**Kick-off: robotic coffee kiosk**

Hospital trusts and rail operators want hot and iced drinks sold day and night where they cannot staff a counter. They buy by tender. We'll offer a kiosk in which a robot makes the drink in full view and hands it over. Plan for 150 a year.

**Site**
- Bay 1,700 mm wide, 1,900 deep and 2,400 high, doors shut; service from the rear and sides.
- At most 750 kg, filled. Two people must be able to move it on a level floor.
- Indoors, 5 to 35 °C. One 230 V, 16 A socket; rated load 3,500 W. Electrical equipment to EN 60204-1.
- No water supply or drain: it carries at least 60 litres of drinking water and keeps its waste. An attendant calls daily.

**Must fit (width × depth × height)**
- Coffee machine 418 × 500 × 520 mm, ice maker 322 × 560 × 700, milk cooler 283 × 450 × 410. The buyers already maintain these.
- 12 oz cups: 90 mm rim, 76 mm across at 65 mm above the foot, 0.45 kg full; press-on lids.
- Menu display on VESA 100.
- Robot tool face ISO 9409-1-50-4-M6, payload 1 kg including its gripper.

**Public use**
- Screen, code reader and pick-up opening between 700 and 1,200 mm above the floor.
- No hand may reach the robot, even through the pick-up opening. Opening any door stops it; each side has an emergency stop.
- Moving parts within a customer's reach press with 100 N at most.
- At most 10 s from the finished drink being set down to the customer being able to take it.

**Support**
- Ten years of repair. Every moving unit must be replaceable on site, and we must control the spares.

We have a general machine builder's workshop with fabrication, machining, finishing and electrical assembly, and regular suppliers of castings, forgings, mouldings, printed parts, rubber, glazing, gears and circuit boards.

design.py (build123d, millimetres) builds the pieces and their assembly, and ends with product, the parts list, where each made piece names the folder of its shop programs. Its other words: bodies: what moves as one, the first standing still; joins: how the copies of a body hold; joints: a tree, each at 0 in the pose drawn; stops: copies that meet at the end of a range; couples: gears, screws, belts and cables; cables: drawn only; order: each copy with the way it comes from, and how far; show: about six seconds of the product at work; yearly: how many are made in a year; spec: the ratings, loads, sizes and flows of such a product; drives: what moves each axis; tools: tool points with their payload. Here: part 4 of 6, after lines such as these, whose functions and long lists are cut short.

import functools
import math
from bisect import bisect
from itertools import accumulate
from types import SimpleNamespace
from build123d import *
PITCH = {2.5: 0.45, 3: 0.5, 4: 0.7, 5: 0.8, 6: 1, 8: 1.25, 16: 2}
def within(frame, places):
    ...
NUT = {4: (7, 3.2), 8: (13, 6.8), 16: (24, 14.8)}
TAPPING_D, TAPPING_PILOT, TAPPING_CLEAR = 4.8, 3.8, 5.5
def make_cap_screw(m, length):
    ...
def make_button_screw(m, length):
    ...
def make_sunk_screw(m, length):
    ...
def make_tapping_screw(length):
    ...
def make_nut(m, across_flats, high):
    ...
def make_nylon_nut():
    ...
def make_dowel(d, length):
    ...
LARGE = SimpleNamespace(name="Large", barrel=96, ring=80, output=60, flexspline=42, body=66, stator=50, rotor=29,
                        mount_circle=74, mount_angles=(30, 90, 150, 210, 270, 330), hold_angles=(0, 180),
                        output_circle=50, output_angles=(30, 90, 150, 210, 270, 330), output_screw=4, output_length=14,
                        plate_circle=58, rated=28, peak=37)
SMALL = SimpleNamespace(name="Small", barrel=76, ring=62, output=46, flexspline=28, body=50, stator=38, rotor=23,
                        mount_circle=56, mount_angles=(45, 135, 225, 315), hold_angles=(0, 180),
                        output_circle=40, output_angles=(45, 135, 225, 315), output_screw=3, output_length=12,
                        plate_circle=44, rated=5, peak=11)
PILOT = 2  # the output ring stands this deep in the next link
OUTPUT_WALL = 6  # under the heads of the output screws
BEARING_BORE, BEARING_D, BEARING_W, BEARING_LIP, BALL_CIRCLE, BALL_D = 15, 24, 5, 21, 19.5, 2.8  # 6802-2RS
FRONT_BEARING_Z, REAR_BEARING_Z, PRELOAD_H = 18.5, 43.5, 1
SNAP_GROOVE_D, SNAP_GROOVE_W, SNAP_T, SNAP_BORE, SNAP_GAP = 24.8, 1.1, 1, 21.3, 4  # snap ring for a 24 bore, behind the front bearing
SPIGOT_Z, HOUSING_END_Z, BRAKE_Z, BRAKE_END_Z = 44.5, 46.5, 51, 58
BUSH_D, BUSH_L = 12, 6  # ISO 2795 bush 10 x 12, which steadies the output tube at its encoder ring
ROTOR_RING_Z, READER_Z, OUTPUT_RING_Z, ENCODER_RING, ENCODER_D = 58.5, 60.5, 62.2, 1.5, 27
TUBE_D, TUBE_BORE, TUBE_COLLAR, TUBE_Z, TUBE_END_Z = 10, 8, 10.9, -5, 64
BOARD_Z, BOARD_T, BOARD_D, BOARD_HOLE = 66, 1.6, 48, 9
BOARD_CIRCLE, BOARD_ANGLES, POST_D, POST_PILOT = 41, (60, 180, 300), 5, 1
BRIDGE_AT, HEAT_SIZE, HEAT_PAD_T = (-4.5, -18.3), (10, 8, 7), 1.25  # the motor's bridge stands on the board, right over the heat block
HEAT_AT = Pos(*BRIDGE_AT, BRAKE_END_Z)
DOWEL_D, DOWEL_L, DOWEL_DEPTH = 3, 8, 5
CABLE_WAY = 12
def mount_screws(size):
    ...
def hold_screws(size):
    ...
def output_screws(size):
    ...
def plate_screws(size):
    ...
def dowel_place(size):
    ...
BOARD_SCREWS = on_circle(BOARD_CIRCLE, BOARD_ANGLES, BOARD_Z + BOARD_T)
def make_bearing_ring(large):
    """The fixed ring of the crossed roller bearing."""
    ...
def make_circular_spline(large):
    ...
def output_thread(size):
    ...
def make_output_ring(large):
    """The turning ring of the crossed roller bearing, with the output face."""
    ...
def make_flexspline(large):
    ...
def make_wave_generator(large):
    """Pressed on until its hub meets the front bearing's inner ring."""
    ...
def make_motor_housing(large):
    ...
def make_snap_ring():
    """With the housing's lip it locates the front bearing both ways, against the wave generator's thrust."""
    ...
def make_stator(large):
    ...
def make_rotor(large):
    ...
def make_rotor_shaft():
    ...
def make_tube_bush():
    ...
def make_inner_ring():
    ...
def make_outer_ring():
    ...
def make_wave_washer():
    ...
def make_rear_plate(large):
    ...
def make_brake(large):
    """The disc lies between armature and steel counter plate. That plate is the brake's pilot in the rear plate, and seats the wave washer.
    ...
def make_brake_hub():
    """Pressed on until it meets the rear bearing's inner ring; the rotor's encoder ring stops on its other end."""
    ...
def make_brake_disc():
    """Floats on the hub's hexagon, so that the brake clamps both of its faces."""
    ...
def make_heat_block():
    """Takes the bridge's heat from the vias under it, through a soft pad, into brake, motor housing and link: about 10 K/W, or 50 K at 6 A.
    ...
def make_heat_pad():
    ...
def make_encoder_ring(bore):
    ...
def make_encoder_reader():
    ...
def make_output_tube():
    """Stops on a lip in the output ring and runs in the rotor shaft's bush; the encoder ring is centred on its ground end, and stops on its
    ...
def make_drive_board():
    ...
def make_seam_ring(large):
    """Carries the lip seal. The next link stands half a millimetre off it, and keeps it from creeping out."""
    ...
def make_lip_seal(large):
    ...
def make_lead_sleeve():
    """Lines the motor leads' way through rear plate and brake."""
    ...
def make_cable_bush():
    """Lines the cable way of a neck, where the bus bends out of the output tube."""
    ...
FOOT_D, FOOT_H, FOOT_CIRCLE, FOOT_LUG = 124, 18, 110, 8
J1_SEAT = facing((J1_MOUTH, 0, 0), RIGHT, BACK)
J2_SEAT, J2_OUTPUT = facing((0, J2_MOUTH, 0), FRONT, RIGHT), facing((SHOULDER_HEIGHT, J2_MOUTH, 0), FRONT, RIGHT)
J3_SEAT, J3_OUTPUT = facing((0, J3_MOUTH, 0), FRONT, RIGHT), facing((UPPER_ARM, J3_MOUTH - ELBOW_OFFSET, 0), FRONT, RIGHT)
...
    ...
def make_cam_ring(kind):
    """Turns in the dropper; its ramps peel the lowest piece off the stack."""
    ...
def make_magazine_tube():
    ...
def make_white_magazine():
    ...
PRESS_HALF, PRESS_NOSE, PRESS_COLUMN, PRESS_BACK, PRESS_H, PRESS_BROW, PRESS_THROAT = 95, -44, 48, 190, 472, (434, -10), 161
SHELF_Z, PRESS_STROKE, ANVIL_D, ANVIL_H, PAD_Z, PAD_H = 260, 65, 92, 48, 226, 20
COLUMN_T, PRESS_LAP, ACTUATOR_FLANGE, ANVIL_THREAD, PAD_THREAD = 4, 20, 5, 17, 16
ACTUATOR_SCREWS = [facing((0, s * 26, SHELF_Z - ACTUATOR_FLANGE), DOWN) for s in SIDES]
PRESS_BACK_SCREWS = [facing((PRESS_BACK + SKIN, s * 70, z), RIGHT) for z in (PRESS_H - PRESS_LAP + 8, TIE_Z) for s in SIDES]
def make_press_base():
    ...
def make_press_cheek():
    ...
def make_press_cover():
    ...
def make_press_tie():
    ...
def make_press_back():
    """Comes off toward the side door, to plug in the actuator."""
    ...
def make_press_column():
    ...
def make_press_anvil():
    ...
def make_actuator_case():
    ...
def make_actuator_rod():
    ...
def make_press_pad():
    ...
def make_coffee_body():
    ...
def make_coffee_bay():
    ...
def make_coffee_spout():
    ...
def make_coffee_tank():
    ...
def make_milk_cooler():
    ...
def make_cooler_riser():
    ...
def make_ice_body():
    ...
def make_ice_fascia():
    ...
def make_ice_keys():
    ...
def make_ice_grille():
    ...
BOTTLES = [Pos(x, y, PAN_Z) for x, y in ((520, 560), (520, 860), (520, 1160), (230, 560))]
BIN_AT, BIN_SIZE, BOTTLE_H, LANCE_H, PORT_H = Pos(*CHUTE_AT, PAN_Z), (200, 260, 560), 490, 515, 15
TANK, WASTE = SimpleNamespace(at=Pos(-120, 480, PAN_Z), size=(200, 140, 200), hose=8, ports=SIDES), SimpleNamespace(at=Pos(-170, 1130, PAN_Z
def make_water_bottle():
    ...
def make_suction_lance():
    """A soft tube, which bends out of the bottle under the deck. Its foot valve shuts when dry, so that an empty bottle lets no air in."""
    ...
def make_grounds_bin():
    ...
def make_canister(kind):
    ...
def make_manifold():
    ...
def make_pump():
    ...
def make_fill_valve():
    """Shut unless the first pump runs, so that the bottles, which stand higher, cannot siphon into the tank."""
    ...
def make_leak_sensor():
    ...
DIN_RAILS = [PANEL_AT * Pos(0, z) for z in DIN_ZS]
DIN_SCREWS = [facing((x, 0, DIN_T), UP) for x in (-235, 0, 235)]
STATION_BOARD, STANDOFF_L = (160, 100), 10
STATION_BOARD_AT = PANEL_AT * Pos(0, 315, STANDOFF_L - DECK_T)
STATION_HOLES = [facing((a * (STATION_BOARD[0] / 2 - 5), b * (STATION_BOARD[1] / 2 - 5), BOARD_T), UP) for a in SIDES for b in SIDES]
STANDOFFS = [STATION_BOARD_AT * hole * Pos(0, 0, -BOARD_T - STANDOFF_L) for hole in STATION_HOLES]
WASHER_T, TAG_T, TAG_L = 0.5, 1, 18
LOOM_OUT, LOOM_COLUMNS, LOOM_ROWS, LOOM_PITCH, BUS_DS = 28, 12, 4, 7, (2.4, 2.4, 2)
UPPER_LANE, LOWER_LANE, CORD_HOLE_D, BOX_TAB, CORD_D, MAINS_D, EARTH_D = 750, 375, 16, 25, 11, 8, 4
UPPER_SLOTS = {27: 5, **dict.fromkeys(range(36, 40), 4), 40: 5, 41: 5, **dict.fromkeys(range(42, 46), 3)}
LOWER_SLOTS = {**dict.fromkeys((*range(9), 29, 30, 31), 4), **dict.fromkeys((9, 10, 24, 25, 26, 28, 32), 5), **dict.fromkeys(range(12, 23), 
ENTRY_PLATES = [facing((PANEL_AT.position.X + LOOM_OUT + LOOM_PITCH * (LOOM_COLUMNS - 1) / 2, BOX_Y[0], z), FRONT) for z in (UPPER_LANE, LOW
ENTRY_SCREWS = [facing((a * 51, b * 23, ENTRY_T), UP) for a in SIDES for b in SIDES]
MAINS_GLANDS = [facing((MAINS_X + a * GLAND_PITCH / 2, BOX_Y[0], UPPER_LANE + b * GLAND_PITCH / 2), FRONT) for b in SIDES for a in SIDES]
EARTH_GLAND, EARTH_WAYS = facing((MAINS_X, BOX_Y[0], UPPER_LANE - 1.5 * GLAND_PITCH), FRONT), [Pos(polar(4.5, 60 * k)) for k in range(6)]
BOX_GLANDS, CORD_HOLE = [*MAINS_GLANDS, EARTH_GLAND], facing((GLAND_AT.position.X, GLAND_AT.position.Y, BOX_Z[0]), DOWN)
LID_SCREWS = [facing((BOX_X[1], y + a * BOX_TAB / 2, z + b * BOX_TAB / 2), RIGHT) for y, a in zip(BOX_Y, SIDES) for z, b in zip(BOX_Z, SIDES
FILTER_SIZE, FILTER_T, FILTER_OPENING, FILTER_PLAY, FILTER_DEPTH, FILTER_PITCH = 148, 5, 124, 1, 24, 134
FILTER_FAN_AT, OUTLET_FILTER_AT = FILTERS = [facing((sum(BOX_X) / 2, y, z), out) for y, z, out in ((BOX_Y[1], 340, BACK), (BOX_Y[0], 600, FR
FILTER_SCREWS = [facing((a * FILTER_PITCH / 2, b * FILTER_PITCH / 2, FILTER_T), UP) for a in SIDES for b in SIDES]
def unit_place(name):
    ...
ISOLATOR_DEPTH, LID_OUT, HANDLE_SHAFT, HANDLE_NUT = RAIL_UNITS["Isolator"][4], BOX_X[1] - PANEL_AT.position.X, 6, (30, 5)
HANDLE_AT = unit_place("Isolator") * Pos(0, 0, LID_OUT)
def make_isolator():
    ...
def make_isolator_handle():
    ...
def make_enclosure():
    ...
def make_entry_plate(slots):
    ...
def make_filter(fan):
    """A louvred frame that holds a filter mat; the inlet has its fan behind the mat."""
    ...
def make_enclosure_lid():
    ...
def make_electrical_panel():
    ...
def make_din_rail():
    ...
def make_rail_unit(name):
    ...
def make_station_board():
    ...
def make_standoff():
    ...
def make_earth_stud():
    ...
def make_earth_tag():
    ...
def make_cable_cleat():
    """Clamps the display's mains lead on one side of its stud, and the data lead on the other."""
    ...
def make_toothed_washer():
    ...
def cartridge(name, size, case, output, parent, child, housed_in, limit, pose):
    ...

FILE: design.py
AXES = [cartridge("J1", LARGE, SHOULDER_FRAME * J1_SEAT, Pos(ARM_AT) * J1_OUTPUT, "frame", "shoulder", "shoulder", 360, 0),
        cartridge("J2", LARGE, UPPER_ARM_FRAME * J2_SEAT, SHOULDER_FRAME * J2_OUTPUT, "shoulder", "upper arm", "upper arm", 125, J2_POSE),
        cartridge("J3", LARGE, ELBOW_FRAME * J3_SEAT, UPPER_ARM_FRAME * J3_OUTPUT, "upper arm", "elbow", "elbow", 130, J3_POSE),
        cartridge("J4", SMALL, ELBOW_FRAME * J4_SEAT, FOREARM_FRAME * J4_OUTPUT, "elbow", "forearm", "elbow", 360, J4_POSE),
        cartridge("J5", SMALL, WRIST_FRAME * J5_SEAT, FOREARM_FRAME * J5_OUTPUT, "forearm", "wrist", "wrist", 120, -J5_POSE),
        cartridge("J6", SMALL, WRIST_FRAME * J6_SEAT, WRIST_FRAME * J6_OUTPUT, "wrist", "flange", "wrist", 360, 0)]
BIG, LITTLE = AXES[:3], AXES[3:]
CAPPED = [AXES[1], AXES[2], AXES[4]]
COVERED = [(SHOULDER_FRAME, SHOULDER), (UPPER_ARM_FRAME, UPPER), (FOREARM_FRAME, FORE)]
TOOL_FRAME = AXES[5].output
JAWS = [GRIPPER_FRAME * side for side in JAW_SIDES]
DISPENSERS = [CUPS, LIDS]
DROPPERS = [kind.at * place for kind in DISPENSERS for place in dropper_places(kind)]
CUP_SENSORS = [kind.at * sensor_place(kind) for kind in DISPENSERS] + [CUP_SENSOR_AT]
BAND_SCREWS = BELT_SCREWS + CANOPY_SCREWS + FRONT_SCREWS
BOSSES = [place * Pos(0, 0, -SQUARE - BOSS_L) for place in BAND_SCREWS]
SLEEVES = NUTS + BAND_SCREWS
EARTH_SEATS = [*(place * Pos(0, 0, t) for place, t in EARTH_STUDS.values()), FRAME_STUD]
ROD_AT = LIFT_AXIS * Pos(0, ROD_Y)
SENSOR_NUTS = [place * Pos(0, 0, -DRIVE_T - 4) for place in (*END_SENSORS, SHUTTER_SENSOR)] + [GATE_SENSOR * Pos(0, 0, -CHAMBER_PLATE_T - 4)]
HEAT_BLOCKS = [a.case * HEAT_AT for a in AXES]

# Every screw's place, by its name.
SCREWS = {
    "Caster screw": [plate * screw for plate in CASTER_PLATES for screw in CASTER_SCREWS],
    "Floor screw": FLOOR_SCREWS,
    "Post bolt": POST_BOLTS,
    "Arm plate bolt": ARM_PLATE_BOLTS,
    "Skirt screw": SKIRT_SCREWS,
    "Service screw": [cover * screw for cover in SERVICE_COVERS for screw in SERVICE_SCREWS],
    "Band screw": BAND_SCREWS,
    "Ceiling screw": CEILING_SCREWS,
    "Roof screw": ROOF_SCREWS,
    "Window screw": WINDOW_SCREWS,
    "Side wall screw": SIDE_WALL_SCREWS,
    "Rear wall screw": WALL_SCREWS,
    "Strip screw": STRIP_SCREWS,
    "Hinge screw": HINGE_SCREWS,
    "Cam screw": [lock * cam_screw(grip) for lock, grip in zip(LOCKS, GRIPS)],
    "Switch screw": SWITCH_SCREWS,
    "Hook screw": HOOK_SCREWS,
    "Hatch screw": HATCH_SCREWS,
    "Pod screw": POD_SCREWS,
    "Screen screw": within(SCREEN_AT, SCREEN_SCREWS),
    "Display screw": within(DISPLAY_AT, DISPLAY_SCREWS),
    "Camera screw": within(CAMERA_AT, CAMERA_SCREWS),
    "Fan screw": [fan * screw for fan in FANS for screw in FAN_SCREWS],
    "Chamber screw": CHAMBER_SCREWS,
    "Riser screw": RISER_SCREWS,
    "Appliance screw": APPLIANCE_SCREWS + within(Pos(COOLER_AT), COOLER_FEET),
    "Plumbing screw": HIGH_SCREWS + PLUMBING_SCREWS,
    "Box screw": BOX_SCREWS,
    "Panel screw": PANEL_SCREWS,
    "Entry screw": [plate * screw for plate in ENTRY_PLATES for screw in ENTRY_SCREWS],
    "Filter screw": [place * screw for place in FILTERS for screw in FILTER_SCREWS],
    "Enclosure screw": LID_SCREWS,
    "Rail screw": [rail * screw for rail in DIN_RAILS for screw in DIN_SCREWS],
    "Station board screw": within(STATION_BOARD_AT, STATION_HOLES),
    "Guide screw": [axis * screw for axis in LINEAR_AXES for screw in GUIDE_SCREWS],
    "Stepper screw": [axis * screw for axis in LINEAR_AXES for screw in MOTOR_SCREWS],
    "Carriage screw": [axis * screw for axis in LINEAR_AXES for screw in CARRIAGE_SCREWS],
    "Nut screw": [axis * screw for axis in LINEAR_AXES for screw in NUT_SCREWS],
    "Shutter screw": within(SHUTTER_AXIS, SHUTTER_SCREWS),
    "Shutter guide screw": SHUTTER_GUIDE_SCREWS,
    "Gate guide screw": GATE_GUIDE_SCREWS,
    "Gate screw": within(GATE_DRIVE, [*GATE_DRIVE_SCREWS, GATE_ROD_SCREW]),
    "Curtain screw": [place * screw for place in CURTAINS for screw in CURTAIN_SCREWS],
    "Rod screw": [LIFT_AXIS * ROD_SCREW],
    "Platform screw": [ROD_AT * Pos(0, 0, LIFT_ROD_L + PLATFORM_T - PLATFORM_SEAT)],
    "Sensor screw": [place * Pos(0, 0, -t) * SENSOR_SCREW for place, t in zip(CUP_SENSORS, (HEAD_T, HEAD_T, CHAMBER_PLATE_T))],
    "Dropper screw": [place * screw for place in DROPPERS for screw in DROPPER_SCREWS],
    "Head screw": [place * HEAD_LID_SCREW for place in DROPPERS],
    "Knob screw": [LIDS.at * knob * KNOB_SCREW for knob in KNOBS],
    "Station screw": [kind.at * screw for kind in DISPENSERS for screw in dispenser_screws(kind)] + within(PRESS_AT, PRESS_SCREWS),
    "Anvil screw": [PRESS_AT * ANVIL_SCREW],
    "Actuator screw": within(PRESS_AT, ACTUATOR_SCREWS),
    "Press back screw": within(PRESS_AT, PRESS_BACK_SCREWS),
    "Foot bolt": within(Pos(ARM_AT), FOOT_BOLTS),
    "Mount screw": [a.case * screw for a in AXES for screw in mount_screws(a.size)],
    "Reducer screw": [a.case * screw for a in AXES for screw in hold_screws(a.size)],
    "Brake screw": [a.case * screw for a in AXES for screw in plate_screws(a.size)],
    "Board screw": [a.case * screw for a in AXES for screw in BOARD_SCREWS],
    "Large output screw": [a.output * screw for a in BIG for screw in output_screws(LARGE)],
    "Small output screw": [a.output * screw for a in LITTLE for screw in output_screws(SMALL)],
    "Cover screw": [frame * screw for frame, link in COVERED for screw in cover_screws(link)],
    "Cap screw": [a.case * screw for a in CAPPED for screw in cap_screws(a.size)],
    "Gripper screw": within(GRIPPER_FRAME, GRIPPER_SCREWS),
    "Finger screw": [jaw * screw for jaw in JAWS for screw in FINGER_SCREWS],
}
# What each screw is: standard, diameter, length. Those in the arm, the lift, the gate, the shutter and the locks go in with thread locker.
SCREW_SIZES = {
    **dict.fromkeys(["Floor screw", "Skirt screw", "Ceiling screw", "Roof screw", "Side wall screw", "Rear wall screw", "Strip screw", "Hinge screw", "Pod screw", "Chamber screw", "Riser screw", "Box screw",
                     "Entry screw", "Filter screw", "Hook screw", "Plumbing screw", "Gate guide screw"], ("TAPPING", TAPPING_D, 13)),
    **dict.fromkeys(["Rail screw", "Service screw", "Enclosure screw", "Press back screw"], ("TAPPING", TAPPING_D, 9.5)),
    **dict.fromkeys(["Window screw", "Switch screw"], ("TAPPING", TAPPING_D, 16)),
    **dict.fromkeys(["Screen screw", "Station screw"], ("ISO7380", 4, 6)),
    **dict.fromkeys(["Display screw", "Camera screw", "Fan screw", "Sensor screw", "Dropper screw", "Head screw", "Knob screw", "Cam screw", "Gate screw"], ("ISO7380", 4, 8)),
    **dict.fromkeys(["Guide screw", "Station board screw", "Cover screw", "Cap screw"], ("ISO4762", 3, 8)),
    **dict.fromkeys(["Brake screw", "Board screw"], ("ISO4762", 2.5, 16)),
    **dict.fromkeys(["Foot bolt", "Gripper screw"], ("ISO4762", 6, 16)),
    "Appliance screw": ("ISO7380", 6, 12), "Shutter guide screw": ("ISO10642", 4, 12), "Stepper screw": ("ISO4762", 3, 6), "Anvil screw": ("ISO4762", 6, 20), "Caster screw": ("ISO4762", 6, 10),
    "Post bolt": ("ISO4762", 8, 60), "Arm plate bolt": ("ISO4762", 8, 65), "Band screw": ("ISO4762", BOSS_THREAD, 50), "Hatch screw": ("ISO7380", HATCH_THREAD, 20), "Carriage screw": ("ISO4762", 3, 30),
    "Nut screw": ("ISO4762", 3, 10), "Shutter screw": ("ISO10642", 3, 8), "Rod screw": ("ISO4762", 6, 50), "Platform screw": ("ISO10642", 6, 20), "Actuator screw": ("ISO4762", 4, 10),
    "Curtain screw": ("ISO4762", 4, 25), "Panel screw": ("ISO4762", 6, 10), "Mount screw": ("ISO4762", 3, 25), "Reducer screw": ("ISO4762", 3, 18), "Finger screw": ("ISO4762", 3, 12),
    "Large output screw": ("ISO4762", LARGE.output_screw, LARGE.output_length), "Small output screw": ("ISO4762", SMALL.output_screw, SMALL.output_length),
}


def screws(name):
    standard, m, length = SCREW_SIZES[name]
    shape = make_tapping_screw(length) if standard == "TAPPING" else {"ISO4762": make_cap_screw, "ISO7380": make_button_screw, "ISO10642": make_sunk_screw}[standard](m, length)
    return [place * shape for place in SCREWS[name]]


def each(places, shape):
    return [place * shape for place in places]


def cases(axes, z=0):
    return [a.case * Pos(0, 0, z) for a in axes]


def outputs(axes, z=0):
    return [a.output * Pos(0, 0, z) for a in axes]


if __name__ == "__main__":
    assembly = Compound(children=[
        *each(BASE_RAIL.places, make_tube(BASE_RAIL)),  # Base rail
        *each(CROSS_RAIL.places, make_tube(CROSS_RAIL)),  # Cross rail
        *each(LEG.places, make_tube(LEG)),  # Leg
        *each(DECK_RAIL.places, make_tube(DECK_RAIL)),  # Deck rail
        *each(ARM_RAIL.places, make_tube(ARM_RAIL)),  # Arm rail
        *each(FRONT_LEG.places, make_tube(FRONT_LEG)),  # Front leg
        *each(BASE_OUTRIGGER.places, make_tube(BASE_OUTRIGGER)),  # Base outrigger
        *each(DECK_OUTRIGGER.places, make_tube(DECK_OUTRIGGER)),  # Deck outrigger
        *each(FRONT_POST.places, make_tube(FRONT_POST)),  # Front post
        *each(WALL_POST.places, make_tube(WALL_POST)),  # Wall post
        *each(REAR_POST.places, make_tube(REAR_POST)),  # Rear post
        *each(TOP_RAIL.places, make_tube(TOP_RAIL)),  # Top rail
        *each(ROOF_RAIL.places, make_tube(ROOF_RAIL)),  # Roof rail
        *each(SLEEVES, make_crush_sleeve()),  # Crush sleeve
        *each(CASTER_PLATES, make_caster_plate()),  # Caster plate
        *each(CASTER_PLATES, make_caster_fork()),  # Caster fork
        *each(CASTER_PLATES, make_caster_wheel()),  # Caster wheel
        *each([plate * Pos(0, FOOT_OFFSET, PLATE_T) for plate in CASTER_PLATES], make_nut(16, *NUT[16])),  # Weld nut
        *each([plate * Pos(0, FOOT_OFFSET, -8) for plate in CASTER_PLATES], make_nut(16, NUT[16][0], 8)),  # Foot nut
        *each([plate * Pos(0, FOOT_OFFSET, -CASTER_H) for plate in CASTER_PLATES], make_levelling_foot()),  # Levelling foot
        *each(POST_FEET, make_post_foot()),  # Post foot
        *each(NUTS, make_nylon_nut()),  # Frame nut
        make_floor_pan(),  # Floor pan-1
        *each(KERBS, make_pan_kerb()),  # Pan kerb
        make_deck(),  # Deck-1

        make_sill_bead(),  # Sill bead-1
        make_skirt(),  # Skirt-1
        *each(SERVICE_COVERS, make_service_cover()),  # Service cover
        make_belt(),  # Belt-1
        make_canopy(),  # Canopy-1
        make_light_strip(),  # Light strip-1
        make_window(),  # Window-1
        make_ceiling(),  # Ceiling-1
        make_valance(),  # Valance-1
        make_roof(),  # Roof-1
        make_rear_wall(),  # Rear wall-1
        make_pod_face(),  # Pod face-1
        make_pod_floor(),  # Pod floor-1
        *each([Pos(0, 0, z) for z in RIB_ZS], make_band_rib()),  # Band rib
        *each(BOSSES, make_band_boss()),  # Band boss
        *each([Pos(POD_X[0], 0), Pos(POD_X[1] - SKIN, 0)], make_pod_cheek()),  # Pod cheek
        SCREEN_AT * make_touchscreen(),  # Touchscreen-1
        HATCH_AT * make_hatch_frame(),  # Hatch frame-1
        SCANNER_AT * make_scanner(),  # Scanner-1
        SCANNER_AT * Pos(0, 0, -SKIN - 7) * make_nut(SCANNER_THREAD, 72, 7),  # Scanner nut-1
        *each([Pos(FRAME_X, 0), Pos(-FRAME_X - SKIN, 0)], make_side_wall()),  # Side wall
        *each(STOP_BUTTONS, make_stop_button()),  # Stop button
        *each(STOP_BUTTONS, make_switch_box()),  # Stop button box
        *each(KEY_SWITCHES, make_key_switch()),  # Key switch
        *each(KEY_SWITCHES, make_switch_box()),  # Key switch box
        *each([Pos(0, BACK_Y + SKIN / 2) * Rot(0, 0, turn) for turn in (0, 180)], make_back_strip()),  # Back strip
        *each(SIDE_DOORS, make_side_door()),  # Side door
        *each(STILE.places, make_tube(STILE)),  # Door stile
        make_rear_door(1),  # Right rear door-1
        make_rear_door(-1),  # Left rear door-1
        *each(REAR_STILE.places, make_tube(REAR_STILE)),  # Rear door stile
        *each(REAR_DOOR_RAIL.places, make_tube(REAR_DOOR_RAIL)),  # Rear door rail
        *each(sum(HINGES[:2], []), make_hinge_leaf(HINGE_CRANKS[0])),  # Side hinge leaf
        *each(sum(HINGES[:2], []), make_door_leaf()),  # Side door leaf
        *each(sum(HINGES[2:], []), make_hinge_leaf(HINGE_CRANKS[2])),  # Rear hinge leaf
        *each(sum(HINGES[2:], []), make_door_leaf()),  # Rear door leaf
        *each(LOCKS[:2], make_lock_case(GRIPS[0])),  # Side lock
        *each(LOCKS[:2], make_lock_plug(GRIPS[0])),  # Side lock plug
        *each(LOCKS[2:], make_lock_case(GRIPS[2])),  # Rear lock
        *each(LOCKS[2:], make_lock_plug(GRIPS[2])),  # Rear lock plug
        *each([lock * Pos(0, 0, -LOCK_NUT[1]) for lock in LOCKS], make_nut(LOCK_D, *LOCK_NUT)),  # Lock nut
        *each([lock * Pos(0, 0, -grip) for lock, grip in zip(LOCKS, GRIPS)], make_lock_cam()),  # Lock cam
        *each(DOOR_SWITCHES, make_door_switch()),  # Door switch
        *each(HOOKS, make_cable_hook()),  # Cable hook
        *each(DOWNLIGHTS, make_downlight()),  # Downlight
        CAMERA_AT * make_camera_body(),  # Camera-1
        CAMERA_AT * make_camera_lens(),  # Camera lens-1
        DISPLAY_AT * make_display(),  # Display-1
        DISPLAY_CABLE_HOLE * Pos(0, 0, -SKIN) * Rot(180, 0, 0) * make_grommet(DISPLAY_HOLE_D, SKIN),  # Display grommet-1
        *each(CLEAT_STUDS, make_earth_stud()),  # Cleat stud
        *each(CLEATS, make_cable_cleat()),  # Cable cleat
        *each([cleat * Pos(0, 0, CLEAT_FOOT) for cleat in CLEATS], make_nut(STUD_D, *NUT[STUD_D])),  # Cleat nut
        *each(FANS, make_fan()),  # Fan
        GLAND_AT * Pos(0, 0, DECK_T) * make_gland(CORD_D),  # Cord gland-1
        *each([place * Pos(0, 0, -GLAND_NUT[1]) for place in (GLAND_AT, *(gland * Pos(0, 0, -SKIN) for gland in BOX_GLANDS))], make_nut(GLAND_D, *GLAND_NUT)),  # Gland nut
        *each([Pos(*at, DECK_Z) for at in SERVICE_HOLES], make_grommet(SERVICE_HOLE_D, DECK_T)),  # Deck grommet
        *each([kind.at * Pos(*DISPENSER_CABLE_AT, HEAD_Z + HEAD_T) for kind in DISPENSERS], make_grommet(HEAD_HOLE_D, HEAD_T)),  # Head grommet
        *each(SWITCH_CABLE_HOLES, make_grommet(SWITCH_HOLE_D, WALL_T)),  # Post grommet
        PLUG_AT * make_mains_plug(),  # Mains plug-1
        make_chamber(),  # Chamber-1
        make_chamber_back(),  # Chamber back-1
        make_chamber_front(),  # Chamber front-1
        COLLAR_AT * make_rod_collar(),  # Rod collar-1
        COLLAR_AT * Pos(0, 0, WIPER_Z) * make_rod_wiper(),  # Rod wiper-1
        *each([DRAIN_AT, GUTTER_OUTLET], make_drain_stub()),  # Drain stub
        make_gutter(),  # Gutter-1
        make_gutter_end(False),  # Gutter shield-1
        make_gutter_end(True),  # Gutter end-1
        *each(SHUTTER_GUIDE.places, make_shutter_guide()),  # Shutter guide
        *each(GATE_GUIDE.places, make_gate_guide()),  # Gate guide
        make_gate(),  # Gate-1
        GATE_DRIVE * make_gate_actuator(),  # Gate actuator-1
        GATE_DRIVE * make_gate_rod(),  # Gate rod-1
        *each(CURTAINS, make_light_curtain()),  # Light curtain
        *each(SAFETY_SENSORS, make_end_sensor()),  # Safety sensor
        make_drive_plate(),  # Drive plate-1
        *each(LINEAR_AXES, make_guide_rail()),  # Guide rail
        *each(LINEAR_AXES, make_carriage()),  # Carriage
        *each(LINEAR_AXES, make_stepper()),  # Stepper
        *each(LINEAR_AXES, make_lead_screw()),  # Lead screw
        *each(LINEAR_AXES, make_lead_nut()),  # Lead nut
        LIFT_AXIS * make_lift_slider(),  # Lift slider-1
        SHUTTER_AXIS * make_shutter_slider(),  # Shutter slider-1
        ROD_AT * make_lift_rod(),  # Lift rod-1
        ROD_AT * Pos(0, 0, LIFT_ROD_L) * make_lift_platform(),  # Lift platform-1
        make_shutter(),  # Shutter-1
        make_shutter_edge(),  # Shutter edge-1
        *each(END_SENSORS, make_end_sensor()),  # End sensor
        *each(SENSOR_NUTS, make_nut(8, NUT[8][0], 4)),  # Sensor nut
        *each(CUP_SENSORS, make_cup_sensor()),  # Cup sensor
        CUPS.at * make_dispenser_base(CUPS),  # Cup base-1
        CUPS.at * make_pedestal(CUPS),  # Cup pedestal-1
        CUPS.at * make_head_floor(CUPS),  # Cup head floor-1
        CUPS.at * make_head_band(CUPS),  # Cup head band-1
        CUPS.at * make_head_lid(CUPS),  # Cup head top-1
        LIDS.at * make_dispenser_base(LIDS),  # Lid base-1
        LIDS.at * make_pedestal(LIDS),  # Lid pedestal-1
        LIDS.at * make_head_floor(LIDS),  # Lid head floor-1
        LIDS.at * make_head_band(LIDS),  # Lid head band-1
        LIDS.at * make_head_lid(LIDS),  # Lid head top-1
        *each(within(LIDS.at, KNOBS), make_head_knob()),  # Head knob
        *each(DROPPERS[:2], make_dropper(CUPS)),  # Cup dropper
        *each(DROPPERS[2:], make_dropper(LIDS)),  # Lid dropper
        *each(DROPPERS[:2], make_cam_ring(CUPS)),  # Cup cam ring
        *each(DROPPERS[2:], make_cam_ring(LIDS)),  # Lid cam ring
        *each([place * Pos(0, 0, DROPPER_H - SOCKET_DEPTH) for place in DROPPERS[1:]], make_magazine_tube()),  # Magazine tube
        DROPPERS[0] * Pos(0, 0, DROPPER_H + HEAD_T) * make_white_magazine(),  # White magazine-1
        PRESS_AT * make_press_base(),  # Press base-1
        PRESS_AT * make_press_cover(),  # Press cover-1
        PRESS_AT * make_press_back(),  # Press back-1
        PRESS_AT * make_press_tie(),  # Press tie-1
        PRESS_AT * make_press_column(),  # Press column-1
        PRESS_AT * make_actuator_case(),  # Actuator case-1
        PRESS_AT * make_actuator_rod(),  # Actuator rod-1
        *each([PRESS_AT * Pos(0, y) for y in (-PRESS_HALF, PRESS_HALF - SKIN)], make_press_cheek()),  # Press cheek
        PRESS_AT * Pos(0, 0, DISPENSER_BASE_T) * make_press_anvil(),  # Press anvil-1
        PRESS_AT * Pos(0, 0, PAD_Z) * make_press_pad(),  # Press pad-1
        Pos(COFFEE_AT) * make_coffee_body(),  # Coffee machine-1
        Pos(COFFEE_AT) * make_coffee_bay(),  # Coffee bay-1
        Pos(COFFEE_AT) * make_coffee_spout(),  # Coffee spout-1
        Pos(COFFEE_AT) * make_coffee_tank(),  # Coffee tank-1
        make_cooler_riser(),  # Cooler riser-1
        Pos(COOLER_AT) * make_milk_cooler(),  # Milk cooler-1
        Pos(ICE_AT) * make_ice_body(),  # Ice maker-1
        Pos(ICE_AT) * make_ice_fascia(),  # Ice fascia-1
        Pos(ICE_AT) * make_ice_keys(),  # Ice keys-1
        Pos(ICE_AT) * make_ice_grille(),  # Ice grille-1
        *each(BOTTLES, make_water_bottle()),  # Water bottle
        *each(BOTTLES, make_suction_lance()),  # Suction lance
        WASTE.at * make_canister(WASTE),  # Waste canister-1
        BIN_AT * make_grounds_bin(),  # Grounds bin-1
        TANK.at * make_canister(TANK),  # Transfer tank-1
        *each(PUMPS, make_pump()),  # Water pump
        *each(MANIFOLDS, make_manifold()),  # Manifold
        VALVE_AT * make_fill_valve(),  # Fill valve-1
        LEAK_SENSOR_AT * make_leak_sensor(),  # Leak sensor-1
        make_enclosure(),  # Enclosure-1
        make_enclosure_lid(),  # Enclosure lid-1
        ENTRY_PLATES[0] * make_entry_plate(UPPER_SLOTS),  # Upper entry plate-1
        ENTRY_PLATES[1] * make_entry_plate(LOWER_SLOTS),  # Lower entry plate-1
        FILTER_FAN_AT * make_filter(True),  # Filter fan-1
        OUTLET_FILTER_AT * make_filter(False),  # Outlet filter-1
        *each(MAINS_GLANDS, make_gland(MAINS_D)),  # Mains gland
        EARTH_GLAND * make_gland(EARTH_D, EARTH_WAYS),  # Earth gland-1
        CORD_HOLE * make_grommet(CORD_HOLE_D, SKIN, CORD_D),  # Cord grommet-1
        make_electrical_panel(),  # Electrical panel-1
        *each(DIN_RAILS, make_din_rail()),  # Mounting rail
        unit_place("Terminal row") * make_rail_unit("Terminal row"),  # Terminal row-1
        unit_place("Isolator") * make_isolator(),  # Isolator-1
        HANDLE_AT * make_isolator_handle(),  # Isolator handle-1
        HANDLE_AT * Pos(0, 0, -SKIN - HANDLE_NUT[1]) * make_nut(SWITCH_D, *HANDLE_NUT),  # Handle nut-1
        unit_place("Leakage breaker") * make_rail_unit("Leakage breaker"),  # Leakage breaker-1
        unit_place("Branch breakers") * make_rail_unit("Branch breakers"),  # Branch breakers-1
        unit_place("Contactor") * make_rail_unit("Contactor"),  # Contactor-1
        unit_place("Safety relay") * make_rail_unit("Safety relay"),  # Safety relay-1
        unit_place("Hatch contactor") * make_rail_unit("Hatch contactor"),  # Hatch contactor-1
        unit_place("Drive fuses") * make_rail_unit("Drive fuses"),  # Drive fuses-1
        unit_place("Control fuses") * make_rail_unit("Control fuses"),  # Control fuses-1
        unit_place("Arm supply") * make_rail_unit("Arm supply"),  # Arm supply-1
        unit_place("Control supply") * make_rail_unit("Control supply"),  # Control supply-1
        unit_place("Arm controller") * make_rail_unit("Arm controller"),  # Arm controller-1
        unit_place("Computer") * make_rail_unit("Computer"),  # Computer-1
        unit_place("Router") * make_rail_unit("Router"),  # Router-1
        unit_place("Lift driver") * make_rail_unit("Lift driver"),  # Lift driver-1
        unit_place("Shutter driver") * make_rail_unit("Shutter driver"),  # Shutter driver-1
        *each([place for place, t in EARTH_STUDS.values()], make_earth_stud()),  # Earth stud
        FRAME_STUD * make_earth_stud(),  # Frame stud-1
        *each(EARTH_SEATS, make_toothed_washer()),  # Toothed washer
        *each([seat * Pos(0, 0, WASHER_T) for seat in EARTH_SEATS], make_earth_tag()),  # Earth tag
        *each([seat * Pos(0, 0, WASHER_T + TAG_T) for seat in EARTH_SEATS], make_nut(STUD_D, *NUT[STUD_D])),  # Earth nut
        *each(STANDOFFS, make_standoff()),  # Standoff
        STATION_BOARD_AT * make_station_board(),  # Station board-1
        Pos(ARM_AT) * make_arm_plate(),  # Arm plate-1
        Pos(ARM_AT) * make_arm_foot(),  # Arm foot-1
        *each([Pos(ARM_AT) * place * Pos(0, 0, -FOOT_DOWEL_L / 2) for place in FOOT_DOWELS], make_dowel(FOOT_DOWEL_D, FOOT_DOWEL_L)),  # Foot dowel
        Pos(ARM_AT) * make_arm_socket(),  # Arm socket-1
        Pos(ARM_AT) * make_arm_plug(),  # Arm plug-1
        SHOULDER_FRAME * make_shoulder(),  # Shoulder-1
        UPPER_ARM_FRAME * make_upper_arm(),  # Upper arm-1
        ELBOW_FRAME * make_elbow(),  # Elbow-1
        FOREARM_FRAME * make_forearm(),  # Forearm-1
        WRIST_FRAME * make_wrist(),  # Wrist-1
        SHOULDER_FRAME * make_side_cover(SHOULDER),  # Shoulder cover-1
        UPPER_ARM_FRAME * make_side_cover(UPPER),  # Upper arm cover-1
        FOREARM_FRAME * make_side_cover(FORE),  # Forearm cover-1
        *each(cases(CAPPED[:2]), make_end_cap(True)),  # Large cap
        *each(cases(CAPPED[2:]), make_end_cap(False)),  # Small cap
        TOOL_FRAME * make_tool_flange(),  # Tool flange-1
        TOOL_FRAME * TOOL_SOCKET * make_tool_socket(),  # Tool socket-1
        TOOL_FRAME * TOOL_DOWEL_AT * Pos(0, 0, -TOOL_DOWEL_L / 2) * make_dowel(TOOL_DOWEL_D, TOOL_DOWEL_L),  # Tool dowel-1
        *each(outputs(CAPPED), make_cable_bush()),  # Cable bush
        *each(cases(AXES), make_lead_sleeve()),  # Lead sleeve
        *each(cases(BIG), make_bearing_ring(True)),  # Large bearing ring
        *each(cases(BIG), make_circular_spline(True)),  # Large circular spline
        *each(cases(BIG), make_wave_generator(True)),  # Large wave generator
        *each(cases(BIG), make_motor_housing(True)),  # Large motor housing
        *each(cases(BIG), make_stator(True)),  # Large stator
        *each(cases(BIG), make_rotor(True)),  # Large rotor
        *each(cases(BIG), make_rear_plate(True)),  # Large rear plate
        *each(cases(BIG), make_brake(True)),  # Large brake
        *each(cases(BIG), make_lip_seal(True)),  # Large lip seal
        *each(outputs(BIG), make_output_ring(True)),  # Large output ring
        *each(outputs(BIG), make_flexspline(True)),  # Large flexspline
        *each(cases(LITTLE), make_bearing_ring(False)),  # Small bearing ring
        *each(cases(LITTLE), make_circular_spline(False)),  # Small circular spline
        *each(cases(LITTLE), make_wave_generator(False)),  # Small wave generator
        *each(cases(LITTLE), make_motor_housing(False)),  # Small motor housing
        *each(cases(LITTLE), make_stator(False)),  # Small stator
        *each(cases(LITTLE), make_rotor(False)),  # Small rotor
        *each(cases(LITTLE), make_rear_plate(False)),  # Small rear plate
        *each(cases(LITTLE), make_brake(False)),  # Small brake
        *each(cases(LITTLE), make_lip_seal(False)),  # Small lip seal
        *each(outputs(LITTLE), make_output_ring(False)),  # Small output ring
        *each(outputs(LITTLE), make_flexspline(False)),  # Small flexspline
        *each(cases(BIG[:1]), make_seam_ring(True)),  # Foot seam ring
        *each(cases(BIG[1:]), make_seam_ring(True)),  # Large seam ring
        *each(cases(LITTLE), make_seam_ring(False)),  # Small seam ring
        *each(cases(AXES), make_rotor_shaft()),  # Rotor shaft
        *each(cases(AXES), make_tube_bush()),  # Tube bush
        *each(cases(AXES), make_snap_ring()),  # Snap ring
        *each(cases(AXES), make_wave_washer()),  # Wave washer
        *each(cases(AXES), make_brake_hub()),  # Brake hub
        *each(HEAT_BLOCKS, make_heat_block()),  # Heat block
        *each([place * Pos(0, 0, HEAT_SIZE[2]) for place in HEAT_BLOCKS], make_heat_pad()),  # Heat pad
        *each(cases(AXES, FRONT_BEARING_Z) + cases(AXES, REAR_BEARING_Z), make_inner_ring()),  # Bearing inner
        *each(cases(AXES, FRONT_BEARING_Z) + cases(AXES, REAR_BEARING_Z), make_outer_ring()),  # Bearing outer
        *each(cases(BIG), make_brake_disc()),  # Large brake disc
        *each(cases(LITTLE), make_brake_disc()),  # Small brake disc
        *each(cases(AXES, ROTOR_RING_Z), make_encoder_ring(BEARING_BORE)),  # Rotor encoder ring
        *each(cases(AXES), make_encoder_reader()),  # Encoder reader
        *each(outputs(AXES, OUTPUT_RING_Z), make_encoder_ring(TUBE_D)),  # Output encoder ring
        *each(outputs(AXES), make_output_tube()),  # Output tube
        *each(cases(AXES, BOARD_Z), make_drive_board()),  # Drive board
        *each([a.output * dowel_place(a.size) for a in AXES], make_dowel(DOWEL_D, DOWEL_L)),  # Dowel
        GRIPPER_FRAME * make_gripper_case(),  # Gripper-1
        *each(JAWS, make_gripper_jaw()),  # Gripper jaw
        *each(JAWS, make_finger()),  # Finger
        *each(JAWS, make_finger_pad()),  # Finger pad

        *screws("Caster screw"),  # Caster screw
        *screws("Floor screw"),  # Floor screw
        *screws("Post bolt"),  # Post bolt
        *screws("Arm plate bolt"),  # Arm plate bolt
        *screws("Skirt screw"),  # Skirt screw
        *screws("Service screw"),  # Service screw
        *screws("Band screw"),  # Band screw
        *screws("Ceiling screw"),  # Ceiling screw
        *screws("Roof screw"),  # Roof screw
        *screws("Window screw"),  # Window screw
        *screws("Side wall screw"),  # Side wall screw
        *screws("Rear wall screw"),  # Rear wall screw
        *screws("Strip screw"),  # Strip screw
        *screws("Hinge screw"),  # Hinge screw
        *screws("Cam screw"),  # Cam screw
        *screws("Switch screw"),  # Switch screw
        *screws("Hook screw"),  # Hook screw
        *screws("Hatch screw"),  # Hatch screw
        *screws("Pod screw"),  # Pod screw
        *screws("Screen screw"),  # Screen screw
        *screws("Display screw"),  # Display screw
        *screws("Camera screw"),  # Camera screw
        *screws("Fan screw"),  # Fan screw
        *screws("Chamber screw"),  # Chamber screw
        *screws("Riser screw"),  # Riser screw
        *screws("Appliance screw"),  # Appliance screw
        *screws("Plumbing screw"),  # Plumbing screw
        *screws("Box screw"),  # Box screw
        *screws("Panel screw"),  # Panel screw
        *screws("Entry screw"),  # Entry screw
        *screws("Filter screw"),  # Filter screw
        *screws("Enclosure screw"),  # Enclosure screw
        *screws("Rail screw"),  # Rail screw
        *screws("Station board screw"),  # Station board screw
        *screws("Guide screw"),  # Guide screw
        *screws("Stepper screw"),  # Stepper screw
        *screws("Carriage screw"),  # Carriage screw
        *screws("Nut screw"),  # Nut screw
        *screws("Shutter screw"),  # Shutter screw
        *screws("Shutter guide screw"),  # Shutter guide screw
        *screws("Gate guide screw"),  # Gate guide screw
        *screws("Gate screw"),  # Gate screw
        *screws("Curtain screw"),  # Curtain screw
        *screws("Rod screw"),  # Rod screw
        *screws("Platform screw"),  # Platform screw
        *screws("Sensor screw"),  # Sensor screw
        *screws("Dropper screw"),  # Dropper screw
        *screws("Head screw"),  # Head screw
        *screws("Knob screw"),  # Knob screw
        *screws("Station screw"),  # Station screw
        *screws("Anvil screw"),  # Anvil screw
        *screws("Actuator screw"),  # Actuator screw
        *screws("Press back screw"),  # Press back screw
        *screws("Foot bolt"),  # Foot bolt
        *screws("Mount screw"),  # Mount screw
        *screws("Reducer screw"),  # Reducer screw
        *screws("Brake screw"),  # Brake screw
        *screws("Board screw"),  # Board screw
        *screws("Large output screw"),  # Large output screw
        *screws("Small output screw"),  # Small output screw
        *screws("Cover screw"),  # Cover screw
        *screws("Cap screw"),  # Cap screw
        *screws("Gripper screw"),  # Gripper screw
        *screws("Finger screw"),  # Finger screw
    ])


# ---------------------------------------------------------------- pieces
BLUE, WHITE, STEEL, BLACK = "#1b76ad paint", "white paint", "stainless steel", "black plastic"
DC01, S235, INOX, ALLOY, ACETAL = "steel DC01", "mild steel S235", "stainless steel 304", "aluminium 6061-T6", "acetal (POM)"


def made(material, finish, *names):
    return {name: {"folder": name.lower().replace(" ", "_"), "material": material, "finish": finish} for name in names}


def bought(what, finish, grams, threads=(), **more):
    return {"bought": what, "finish": finish, "grams": grams, **({"threads": list(threads)} if threads else {}), **more}


def threads(places, m, depth, start=0, male=False, pitch=None):
    return [{"male": male, "d": m, "pitch": pitch or PITCH[m], "from": (p * Pos(0, 0, -start)).position, "to": (p * Pos(0, 0, -start - depth)).position} for p in places]


def joint_pieces(size, reducer, motor, brake, grams):
    n = size.name
    return {f"{n} bearing ring": bought(reducer, "steel", grams[0]), f"{n} circular spline": bought(reducer, "steel", grams[1]),
            f"{n} output ring": bought(reducer, "steel", grams[2], threads(output_screws(size), size.output_screw, output_thread(size), OUTPUT_WALL)),
            f"{n} flexspline": bought(reducer, "steel", grams[3]), f"{n} wave generator": bought(reducer, "steel", grams[4]),
            f"{n} stator": bought(motor, "copper", grams[5]), f"{n} rotor": bought(motor, "dark grey steel", grams[6]),
            f"{n} brake": bought(brake, "blackened steel", grams[7], threads(BOARD_SCREWS, 2.5, BRAKE_END_Z - POST_PILOT - BRAKE_Z, BOARD_Z + BOARD_T - BRAKE_END_Z + POST_PILOT)),
            f"{n} brake disc": bought(brake, "steel", 3),
            f"{n} lip seal": bought(f"rotary lip seal {size.output} x {size.ring + 1} x 3", "black rubber", 4, material="rubber NBR"),
            **made(ALLOY, "aluminium", f"{n} motor housing", f"{n} rear plate"), **made(ACETAL, "white plastic", f"{n} seam ring")}


COFFEE, ICE = "bean-to-cup coffee machine 230 V 2000 W with thermostat and thermal fuse", "ice maker and dispenser 230 V 650 W"
GRIPPER, ACTUATOR = "parallel gripper with servo motor, rack and pinion, 24 V 0.7 A, 40 N", "linear actuator 24 V 1 A, 100 N, with lead screw and end switches"
STEPPER, GUIDE = "closed-loop stepper motor NEMA 17 24 V 1.7 A with encoder, lead screw T8 x 4 and nut", "linear guide MGN12H, 270 long"
DROPPER = "{} dropper with gear motor 24 V 0.6 A, crank, park switch and cam ring, 90 mm"
GATE_ACTUATOR, KEY = f"linear actuator 24 V 0.5 A, 60 N, stroke {GATE_TRAVEL}, with lead screw and end switches", "key switch 22 mm, spring return, two channels, with its contact box"
ENCLOSURE, DRIVER = "steel enclosure 600 x 600 x 210 with four M6 bosses for its panel, and screwed and sealed lid, IP54", "closed-loop stepper driver 24 V 3 A with torque limit, RS-485"
CASTER, HINGE, CAMERA = "braked swivel plate caster 80 mm, 250 kg", "weld-on butt hinge 80 mm, unplated, painted with its door", "turret camera, PoE 48 V 4 W"
SCANNER, GLAND, STOP = "panel code scanner, USB 5 V, with its nut", "cable gland M20 with lock nut and strain relief, IP68", "emergency stop button 22 mm, two channels, with its contact box"
UNIT_RATINGS = {"Terminal row": ("terminal blocks 4 mm2, L, N and PE", "grey plastic", 120), "Isolator": ("main switch with extension shaft, two poles, 230 V 32 A", "light grey plastic", 210),
                "Leakage breaker": ("residual current breaker with overcurrent trip, 230 V 16 A, 30 mA", "light grey plastic", 220), "Branch breakers": ("six circuit breakers 1P+N on busbars, 230 V, 2 to 10 A", "light grey plastic", 700),
                "Contactor": ("safety contactor, three poles, 32 A, coil 24 V", "grey plastic", 420), "Safety relay": ("configurable safety relay 24 V, twenty inputs, four outputs", "yellow plastic", 290),
                "Hatch contactor": ("safety contactor, three poles, 9 A, coil 24 V", "grey plastic", 360), "Drive fuses": ("electronic fuses 24 V, two channels: 12 A and 4 A", "grey plastic", 160),
                "Control fuses": ("electronic fuses 24 V, five channels: 8 A, two of 2 A and two of 1 A", "grey plastic", 180),
                "Arm supply": ("power supply 230 V to 24 V 20 A, 480 W, short-circuit proof", "aluminium", 1500), "Control supply": ("power supply 230 V to 24 V 10 A, 240 W, short-circuit proof", "aluminium", 1000),
                "Arm controller": ("arm controller 24 V 12 A with CAN and its terminator, bus current limit, safety inputs and braking clamp", "dark grey paint", 1100), "Computer": ("fanless industrial computer 24 V 30 W", "dark grey paint", 1200),
                "Router": ("4G router and PoE switch 24 V 10 W", "dark grey paint", 300), "Lift driver": (DRIVER, "black paint", 230), "Shutter driver": (DRIVER, "black paint", 230)}

PIECES = {
    **made(S235, WHITE, "Base rail", "Cross rail", "Leg", "Deck rail", "Arm rail", "Front leg", "Base outrigger", "Deck outrigger", "Front post", "Wall post", "Rear post", "Top rail", "Roof rail", "Caster plate", "Post foot", "Crush sleeve", "Door stile"),
    **made(DC01, BLUE, "Skirt", "Belt", "Canopy", "Roof", "Pod face", "Pod floor", "Pod cheek", "Back strip", "Right rear door", "Left rear door", "Shutter", "Service cover"),
    **made(S235, BLUE, "Band rib", "Band boss", "Rear door stile", "Rear door rail"),
    **made("aluminium 5052-H32", BLUE, "Hatch frame"),
    **made(DC01, WHITE, "Ceiling", "Valance", "Rear wall", "Side wall", "Side door", "Press base", "Press cheek", "Press cover", "Press back", "Press tie", "Press column",
           *(f"{kind} {piece}" for kind in ("Cup", "Lid") for piece in ("base", "pedestal", "head floor", "head band", "head top"))),
    **made(INOX, STEEL, "Floor pan", "Pan kerb", "Deck", "Sill bead", "Chamber", "Chamber back", "Chamber front", "Rod collar", "Drain stub", "Gutter", "Gutter shield", "Gutter end", "Gate", "Drive plate", "Cooler riser", "Lift rod", "Output tube"),
    **made("galvanised steel DX51D", "zinc steel", "Electrical panel", "Cable hook"),
    **made(S235, "zinc steel", "Arm plate"),
    **made("acrylic", "clear", "Window", "Magazine tube"),
    **made("acrylic", "white plastic", "White magazine"),
    **made(ACETAL, "white plastic", "Press anvil", "Press pad", "Shutter guide", "Gate guide"),
    **made(ALLOY, "aluminium", "Lift slider", "Shutter slider", "Lift platform", "Heat block"),
    **made(ALLOY, WHITE, "Arm foot"),
    **made(ALLOY, "#8d9499 anodised aluminium", "Tool flange"),
    **made(ALLOY, "black anodised aluminium", "Finger"),
    **made("rubber EPDM", "black rubber", "Finger pad"),
    **made("aluminium A356", WHITE, "Shoulder", "Upper arm", "Elbow", "Forearm", "Wrist"),
    **made("PA12", WHITE, "Shoulder cover", "Upper arm cover", "Forearm cover", "Large cap", "Small cap"),
    **made("steel C45", "steel", "Rotor shaft"),
    **made("FR4", "green", "Drive board", "Station board"),
    **joint_pieces(LARGE, "strain wave reducer size 17, 100:1, with crossed roller bearing", "frameless brushless motor 50 mm, 24 V 6 A, 0.4 N m, 8 A peak",
                   "spring-applied disc brake 24 V 6 W, 0.9 N m, with steel counter plate", (115, 140, 170, 15, 35, 95, 35, 135)),
    **joint_pieces(SMALL, "strain wave reducer size 11, 100:1, with crossed roller bearing", "frameless brushless motor 38 mm, 24 V 1.5 A, 0.1 N m, 2.4 A peak",
                   "spring-applied disc brake 24 V 4 W, 0.12 N m, with steel counter plate", (70, 90, 100, 8, 12, 55, 16, 75)),
    "Foot seam ring": {"folder": "large_seam_ring", "material": ACETAL, "finish": "dark grey plastic"},
    "Bearing inner": {"bought": "BEARING 6802"}, "Bearing outer": {"bought": "BEARING 6802"},
    "Dowel": {"bought": f"ISO2338 {DOWEL_D}x{DOWEL_L}"}, "Tool dowel": {"bought": f"ISO2338 {TOOL_DOWEL_D}x{TOOL_DOWEL_L}"}, "Foot dowel": {"bought": f"ISO2338 {FOOT_DOWEL_D}x{FOOT_DOWEL_L}"},
    "Tube bush": bought(f"oiled sintered bronze bush {TUBE_D} x {BUSH_D} x {BUSH_L}, bore E7, outside r7", "bronze", 1.5),
    "Wave washer": bought(f"stainless wave spring washer for a {BEARING_D} mm bearing, {2 * PRELOAD_H} high when free, 30 N at {PRELOAD_H}", STEEL, 0.3),
    "Snap ring": bought(f"snap ring SB {BEARING_D} for a bore, spring steel, {SNAP_T} thick", "blackened steel", 1, material="spring steel", flexible=True),
    "Brake hub": bought(f"hexagon brake hub, bore {BEARING_BORE}", "steel", 5),
    "Heat pad": bought(f"thermal gap pad {HEAT_SIZE[0]} x {HEAT_SIZE[1]} x {HEAT_PAD_T}, 6 W/mK", "light grey plastic", 0.2, material="silicone"),
    "Lead sleeve": bought("insulating sleeve, bore 3.5", "white plastic", 0.1, material="silicone"),
    "Cable bush": bought(f"cable bush for a {CABLE_WAY} mm hole", "black rubber", 0.7, material="rubber EPDM"),
    "Rotor encoder ring": bought(f"incremental magnetic encoder ring {ENCODER_D} x {BEARING_BORE}", "dark grey steel", 4),
    "Output encoder ring": bought(f"absolute magnetic encoder ring {ENCODER_D} x {TUBE_D}, 19 bit", "dark grey steel", 5),
    "Encoder reader": bought("two-sided magnetic encoder reader 3.3 V on spacer posts, with a Wiegand turn counter that counts without power", "green plastic", 9),
    "Tool socket": bought("M8 panel socket, 4 poles, 24 V 3 A", "nickel", 8, threads([Location()], 8, 7, male=True)),
    "Arm socket": bought("M16 panel socket, 6 poles, 24 V 16 A", "nickel", 18, threads([Pos(0, 0, ARM_SOCKET_Z + ARM_SOCKET_GRIP)], ARM_SOCKET_D, ARM_SOCKET_GRIP, male=True, pitch=ARM_SOCKET_PITCH)
                         + threads([Location()], ARM_SOCKET_D, ARM_SOCKET_NOSE, male=True, pitch=ARM_SOCKET_PITCH)),
    "Arm plug": bought("keyed M16 cable plug with coupling nut, 6 poles, 24 V 16 A", BLACK, 30, threads([Location()], ARM_SOCKET_D, ARM_SOCKET_NOSE, pitch=ARM_SOCKET_PITCH)),
    "Gripper": bought(GRIPPER, "#22272c paint", 350),
    "Gripper jaw": bought(GRIPPER, "blackened steel", 25, threads(FINGER_SCREWS, 3, 8, FINGER_ROOT)),
    "Caster fork": bought(CASTER, "zinc steel", 650), "Caster wheel": bought(CASTER, "dark grey plastic", 220),
    "Weld nut": bought("weld nut M16, unplated", WHITE, 34, threads([Pos(0, 0, NUT[16][1])], 16, NUT[16][1]), material=S235),
    "Levelling foot": bought("levelling foot M16 x 120", "zinc steel", 450, threads([Pos(0, 0, 145)], 16, 113, male=True)),
    "Foot nut": {"bought": "ISO4035 M16"}, "Frame nut": {"bought": "ISO7040 M8"},
    "Light strip": bought("flexible blue LED strip 24 V 20 W, self-adhesive", "#4d8dff plastic", 320),
    "Touchscreen": bought("17 inch panel touchscreen 24 V 20 W", "#1c1e20 plastic", 3200, threads(SCREEN_SCREWS, 4, 5.8, SKIN)),
    "Scanner": bought(SCANNER, BLACK, 140, threads([Location()], SCANNER_THREAD, 40, male=True, pitch=1.5)),
    "Scanner nut": bought("ring nut M60 x 1.5", BLACK, 15, threads([Pos(0, 0, 7)], SCANNER_THREAD, 7, pitch=1.5)),
    **{f"{where} {leaf} leaf": bought(what, paint, 42 + crank * (leaf == "hinge"), material=S235)
       for where, what, paint, crank in (("Side", HINGE, WHITE, 0), ("Rear", f"{HINGE}, cranked {SLIM}", BLUE, 38)) for leaf in ("hinge", "door")},
    **{f"{where} {part}": bought(f"quarter-turn cam lock with key, M19 x 1, grip {grip}", "chrome", 10 + grip / 2, thread) for where, grip in (("Side", GRIPS[0]), ("Rear", GRIPS[2]))
       for part, thread in (("lock", threads([Location()], LOCK_D, grip, male=True, pitch=LOCK_PITCH)), ("lock plug", threads([cam_screw(grip)], 4, CAM_THREAD)))},
    "Lock nut": bought("thin nut M19 x 1", "zinc steel", 4, threads([Pos(0, 0, LOCK_NUT[1])], LOCK_D, LOCK_NUT[1], pitch=LOCK_PITCH)),
    "Lock cam": bought(f"straight lock cam, {CAM_L} long", "zinc steel", 11),
    "Door switch": bought("inductive safety switch 24 V, two channels, senses steel to 8 mm", "white plastic", 20),
    "Downlight": bought("LED downlight 24 V 5 W with spring clips", "#fffbe8 plastic", 90),
    "Camera": bought(CAMERA, "white plastic", 330, threads(CAMERA_SCREWS, 4, 8, SKIN)), "Camera lens": bought(CAMERA, BLACK, 20),
    "Display": bought("27 inch display 230 V 35 W", "#0b0c0f plastic", 4200, threads(DISPLAY_SCREWS, 4, 10, SKIN)),
    "Fan": bought("fan 120 mm 24 V 4 W", BLACK, 160, threads(FAN_SCREWS, 4, 10, SKIN)),
    **{f"{name} gland": bought(GLAND + insert, BLACK, 14, threads([Location()], GLAND_D, GLAND_THREAD, male=True, pitch=1.5))
       for name, insert in (("Cord", ""), ("Mains", ""), ("Earth", f", with an insert for {len(EARTH_WAYS)} wires of {EARTH_D} mm"))},
    "Gland nut": bought("lock nut M20 x 1.5", BLACK, 3, threads([Pos(0, 0, GLAND_NUT[1])], GLAND_D, GLAND_NUT[1], pitch=1.5)),
    **{f"{lane} entry plate": bought(f"cable entry plate with gasket and {LOOM_COLUMNS * LOOM_ROWS} membrane grommets, which seal and grip each cable, IP65", "light grey plastic", 40) for lane in ("Upper", "Lower")},
    **{f"{where} grommet": bought(f"grommet for a {d} mm hole", "black rubber", d / 8, material="rubber EPDM")
       for where, d in (("Deck", SERVICE_HOLE_D), ("Head", HEAD_HOLE_D), ("Post", SWITCH_HOLE_D), ("Display", DISPLAY_HOLE_D))},
    "Cord grommet": bought(f"membrane grommet for a {CORD_HOLE_D} mm hole, IP67", "black rubber", 2, material="rubber EPDM"),
    "Cable cleat": bought(f"twin cable clamp for cables of {MAINS_D} and {LOWER_SLOTS[28]} mm", BLACK, 3, material="PA6"),
    "Toothed washer": bought("toothed lock washer DIN 6798 M4", "zinc steel", 0.1),
    "Mains plug": bought("earthed mains plug 230 V 16 A", BLACK, 60),
    "Guide rail": bought(GUIDE, "steel", 175), "Carriage": bought(GUIDE, "steel", 54, threads(CARRIAGE_SCREWS, 3, CARRIAGE_THREAD, CARRIAGE_GRIP)),
    "Stepper": bought(STEPPER, "black paint", 330, threads(MOTOR_SCREWS, 3, MOTOR_THREAD, DRIVE_T)), "Lead screw": bought(STEPPER, "steel", 190), "Lead nut": bought(STEPPER, "brass", 14),
    **{name: bought(f"inductive {kind} M8, 24 V, 2 mm on any metal", "nickel", 15, threads([Pos(0, 0, SENSOR_TIP)], 8, 30, male=True, pitch=SENSOR_PITCH))
       for name, kind in (("End sensor", "proximity sensor"), ("Safety sensor", "safety sensor with two channels,"))},
    "Light curtain": bought("slim safety light curtain 24 V for fingers, field 180 high, IP67, with M8 plug on its lead, sender or receiver", "black paint", 90, threads(CURTAIN_SCREWS, 4, CURTAIN_THREAD, JAMB)),
    "Gate actuator": bought(GATE_ACTUATOR, "aluminium", 300, threads(GATE_DRIVE_SCREWS, 4, GATE_THREAD, SKIN)), "Gate rod": bought(GATE_ACTUATOR, STEEL, 70, threads([GATE_ROD_SCREW], 4, GATE_THREAD, GATE_T)),
    "Rod wiper": bought(f"rod wiper {LIFT_ROD_D} x {WIPER_D} x {WIPER_H}, food grade", "black rubber", 1, material="rubber NBR"),
    "Sensor nut": {"bought": f"ISO4035 M8x{SENSOR_PITCH}"},
    "Shutter edge": bought(f"edge trim for {SHUTTER_T} mm sheet", "black rubber", 8, material="rubber EPDM"),
    "Cup sensor": bought("photoelectric cup sensor 24 V", BLACK, 20, threads([SENSOR_SCREW], 4, 8)),
    **{f"{kind} dropper": bought(DROPPER.format(kind.lower()), "white plastic", 720, threads([*DROPPER_SCREWS, HEAD_LID_SCREW], 4, 8, HEAD_T)) for kind in ("Cup", "Lid")},
    **{f"{kind} cam ring": bought(DROPPER.format(kind.lower()), "white plastic", 30) for kind in ("Cup", "Lid")},
    "Head knob": bought(f"mushroom knob {KNOB_D} mm with M4 bush", BLACK, 9, threads([KNOB_SCREW], 4, KNOB_THREAD, HEAD_T)),
    "Actuator case": bought(ACTUATOR, "aluminium", 420), "Actuator rod": bought(ACTUATOR, "steel", 90, threads([Pos(0, 0, PAD_Z + PAD_H)], 8, PAD_THREAD, male=True)),
    "Coffee machine": bought(COFFEE, "#1a1e24 plastic", 44000, threads(COFFEE_FEET, 6, APPLIANCE_THREAD, DECK_T)),
    "Coffee bay": bought(COFFEE, STEEL, 2200), "Coffee spout": bought(COFFEE, "chrome", 400), "Coffee tank": bought(COFFEE, "#7b7c79 plastic", 900),
    "Milk cooler": bought("milk cooler 8 litres with doors at front and back, 230 V 65 W", "#24282f plastic", 22000, threads(COOLER_FEET, 6, APPLIANCE_THREAD, SKIN)),
    "Ice maker": bought(ICE, STEEL, 48000, threads(ICE_FEET, 6, APPLIANCE_THREAD, DECK_T)),
    "Ice fascia": bought(ICE, "#1d2126 plastic", 1500), "Ice keys": bought(ICE, "light grey plastic", 40), "Ice grille": bought(ICE, "#17181f plastic", 300),
    "Water bottle": bought("water bottle 19 litres", "#a9d3ee plastic", 780),
    "Suction lance": bought("flexible suction tube with vented cap and float foot valve, for a 19 litre bottle", "white plastic", 80, material="silicone"),
    "Waste canister": bought("vented waste canister 28 litres with float level sensor 24 V", "white plastic", 1500), "Grounds bin": bought("grounds bin 28 litres", "grey plastic", 1300),
    "Transfer tank": bought("vented drinking water tank 5 litres with dip tube and float level sensor 24 V for high and low", "white plastic", 550),
    "Water pump": bought("self-priming diaphragm pump 24 V 20 W, 2 litres a minute, with check valves and pressure switch 3 bar", BLACK, 650),
    "Fill valve": bought("solenoid valve for drinking water, normally closed, 24 V 5 W, ports 8 mm", "white plastic", 110),
    "Leak sensor": bought("water leak sensor 24 V", BLACK, 30),
    "Enclosure": bought(ENCLOSURE, "light grey paint", 10200, threads(PANEL_SCREWS, 6, PANEL_BOSS_H, DECK_T)), "Enclosure lid": bought(ENCLOSURE, "light grey paint", 4200),
    "Filter fan": bought(f"filter fan 24 V 5.5 W, 55 m3/h, for an opening of {FILTER_OPENING} x {FILTER_OPENING}, IP54", "light grey plastic", 450),
    "Outlet filter": bought(f"outlet filter for an opening of {FILTER_OPENING} x {FILTER_OPENING}, IP54", "light grey plastic", 150),
    "Isolator handle": bought("door-coupled rotary handle for a 22 mm hole, lockable, IP65", "red plastic", 70, threads([Location()], SWITCH_D, SWITCH_NECK, male=True, pitch=1)),
    "Handle nut": bought("ring nut M22 x 1", BLACK, 4, threads([Pos(0, 0, HANDLE_NUT[1])], SWITCH_D, HANDLE_NUT[1], pitch=1)),
    "Manifold": bought("push-fit manifold for drinking water, five ports 8 mm, with blanking plugs", "light grey plastic", 70),
    "Mounting rail": bought("top-hat rail TS 35 x 7.5, 500 long", "zinc steel", 165),
    **{name: bought(*rating) for name, rating in UNIT_RATINGS.items()},
    **{name: bought(unit, finish, 40, threads([Location()], SWITCH_D, SWITCH_NECK, male=True, pitch=1)) for name, unit, finish in (("Stop button", STOP, "red plastic"), ("Key switch", KEY, "chrome"))},
    **{name: bought(unit, BLACK, 45, threads([Location()], SWITCH_D, SWITCH_NECK, SKIN, pitch=1)) for name, unit in (("Stop button box", STOP), ("Key switch box", KEY))},
    "Earth stud": {"bought": f"STUD M{STUD_D}x{STUD_L}"}, "Earth nut": {"bought": f"ISO4032 M{STUD_D}"}, "Earth tag": bought("ring terminal M4 for the earth wire", "brass", 2),
    "Frame stud": bought(f"weld stud M{STUD_D} x {STUD_L}, copper-plated", "copper", 1, threads([Pos(0, 0, STUD_L)], STUD_D, STUD_L, male=True), material=S235),
    "Cleat stud": {"bought": f"STUD M{STUD_D}x{STUD_L}"}, "Cleat nut": {"bought": f"ISO4032 M{STUD_D}"},
    "Standoff": {"bought": f"STANDOFF M3x{STANDOFF_L}"},
    **{name: {"bought": f"TAPPING {m}x{length}" if standard == "TAPPING" else f"{standard} M{m}x{length}"} for name, (standard, m, length) in SCREW_SIZES.items()},
}
PIECES["Hatch screw"]["finish"] = STEEL
PIECES["Cleat stud"]["finish"] = WHITE
PIECES["Drive plate"]["threads"] = threads([*END_SENSORS, SHUTTER_SENSOR], 8, DRIVE_T, pitch=SENSOR_PITCH)
PIECES["Chamber back"]["threads"] = threads([GATE_SENSOR], 8, CHAMBER_PLATE_T, pitch=SENSOR_PITCH)
PIECES["Arm foot"]["threads"] = threads([Pos(0, 0, FOOT_H - PILOT)], ARM_SOCKET_D, OUTPUT_WALL, pitch=ARM_SOCKET_PITCH)


# ---------------------------------------------------------------- bodies and joints
def copies(name, count, first=1):
    return [f"{name}-{k}" for k in range(first, first + count)]


def share(name, k, parts):
    """The k-th of equal shares of the screws of one name."""
    count = len(SCREWS[name]) // parts
    return copies(name, count, k * count + 1)


def way(place, axis="z_dir", sign=1):
    return [round(c * sign, 6) for c in getattr(Plane(place), axis)]
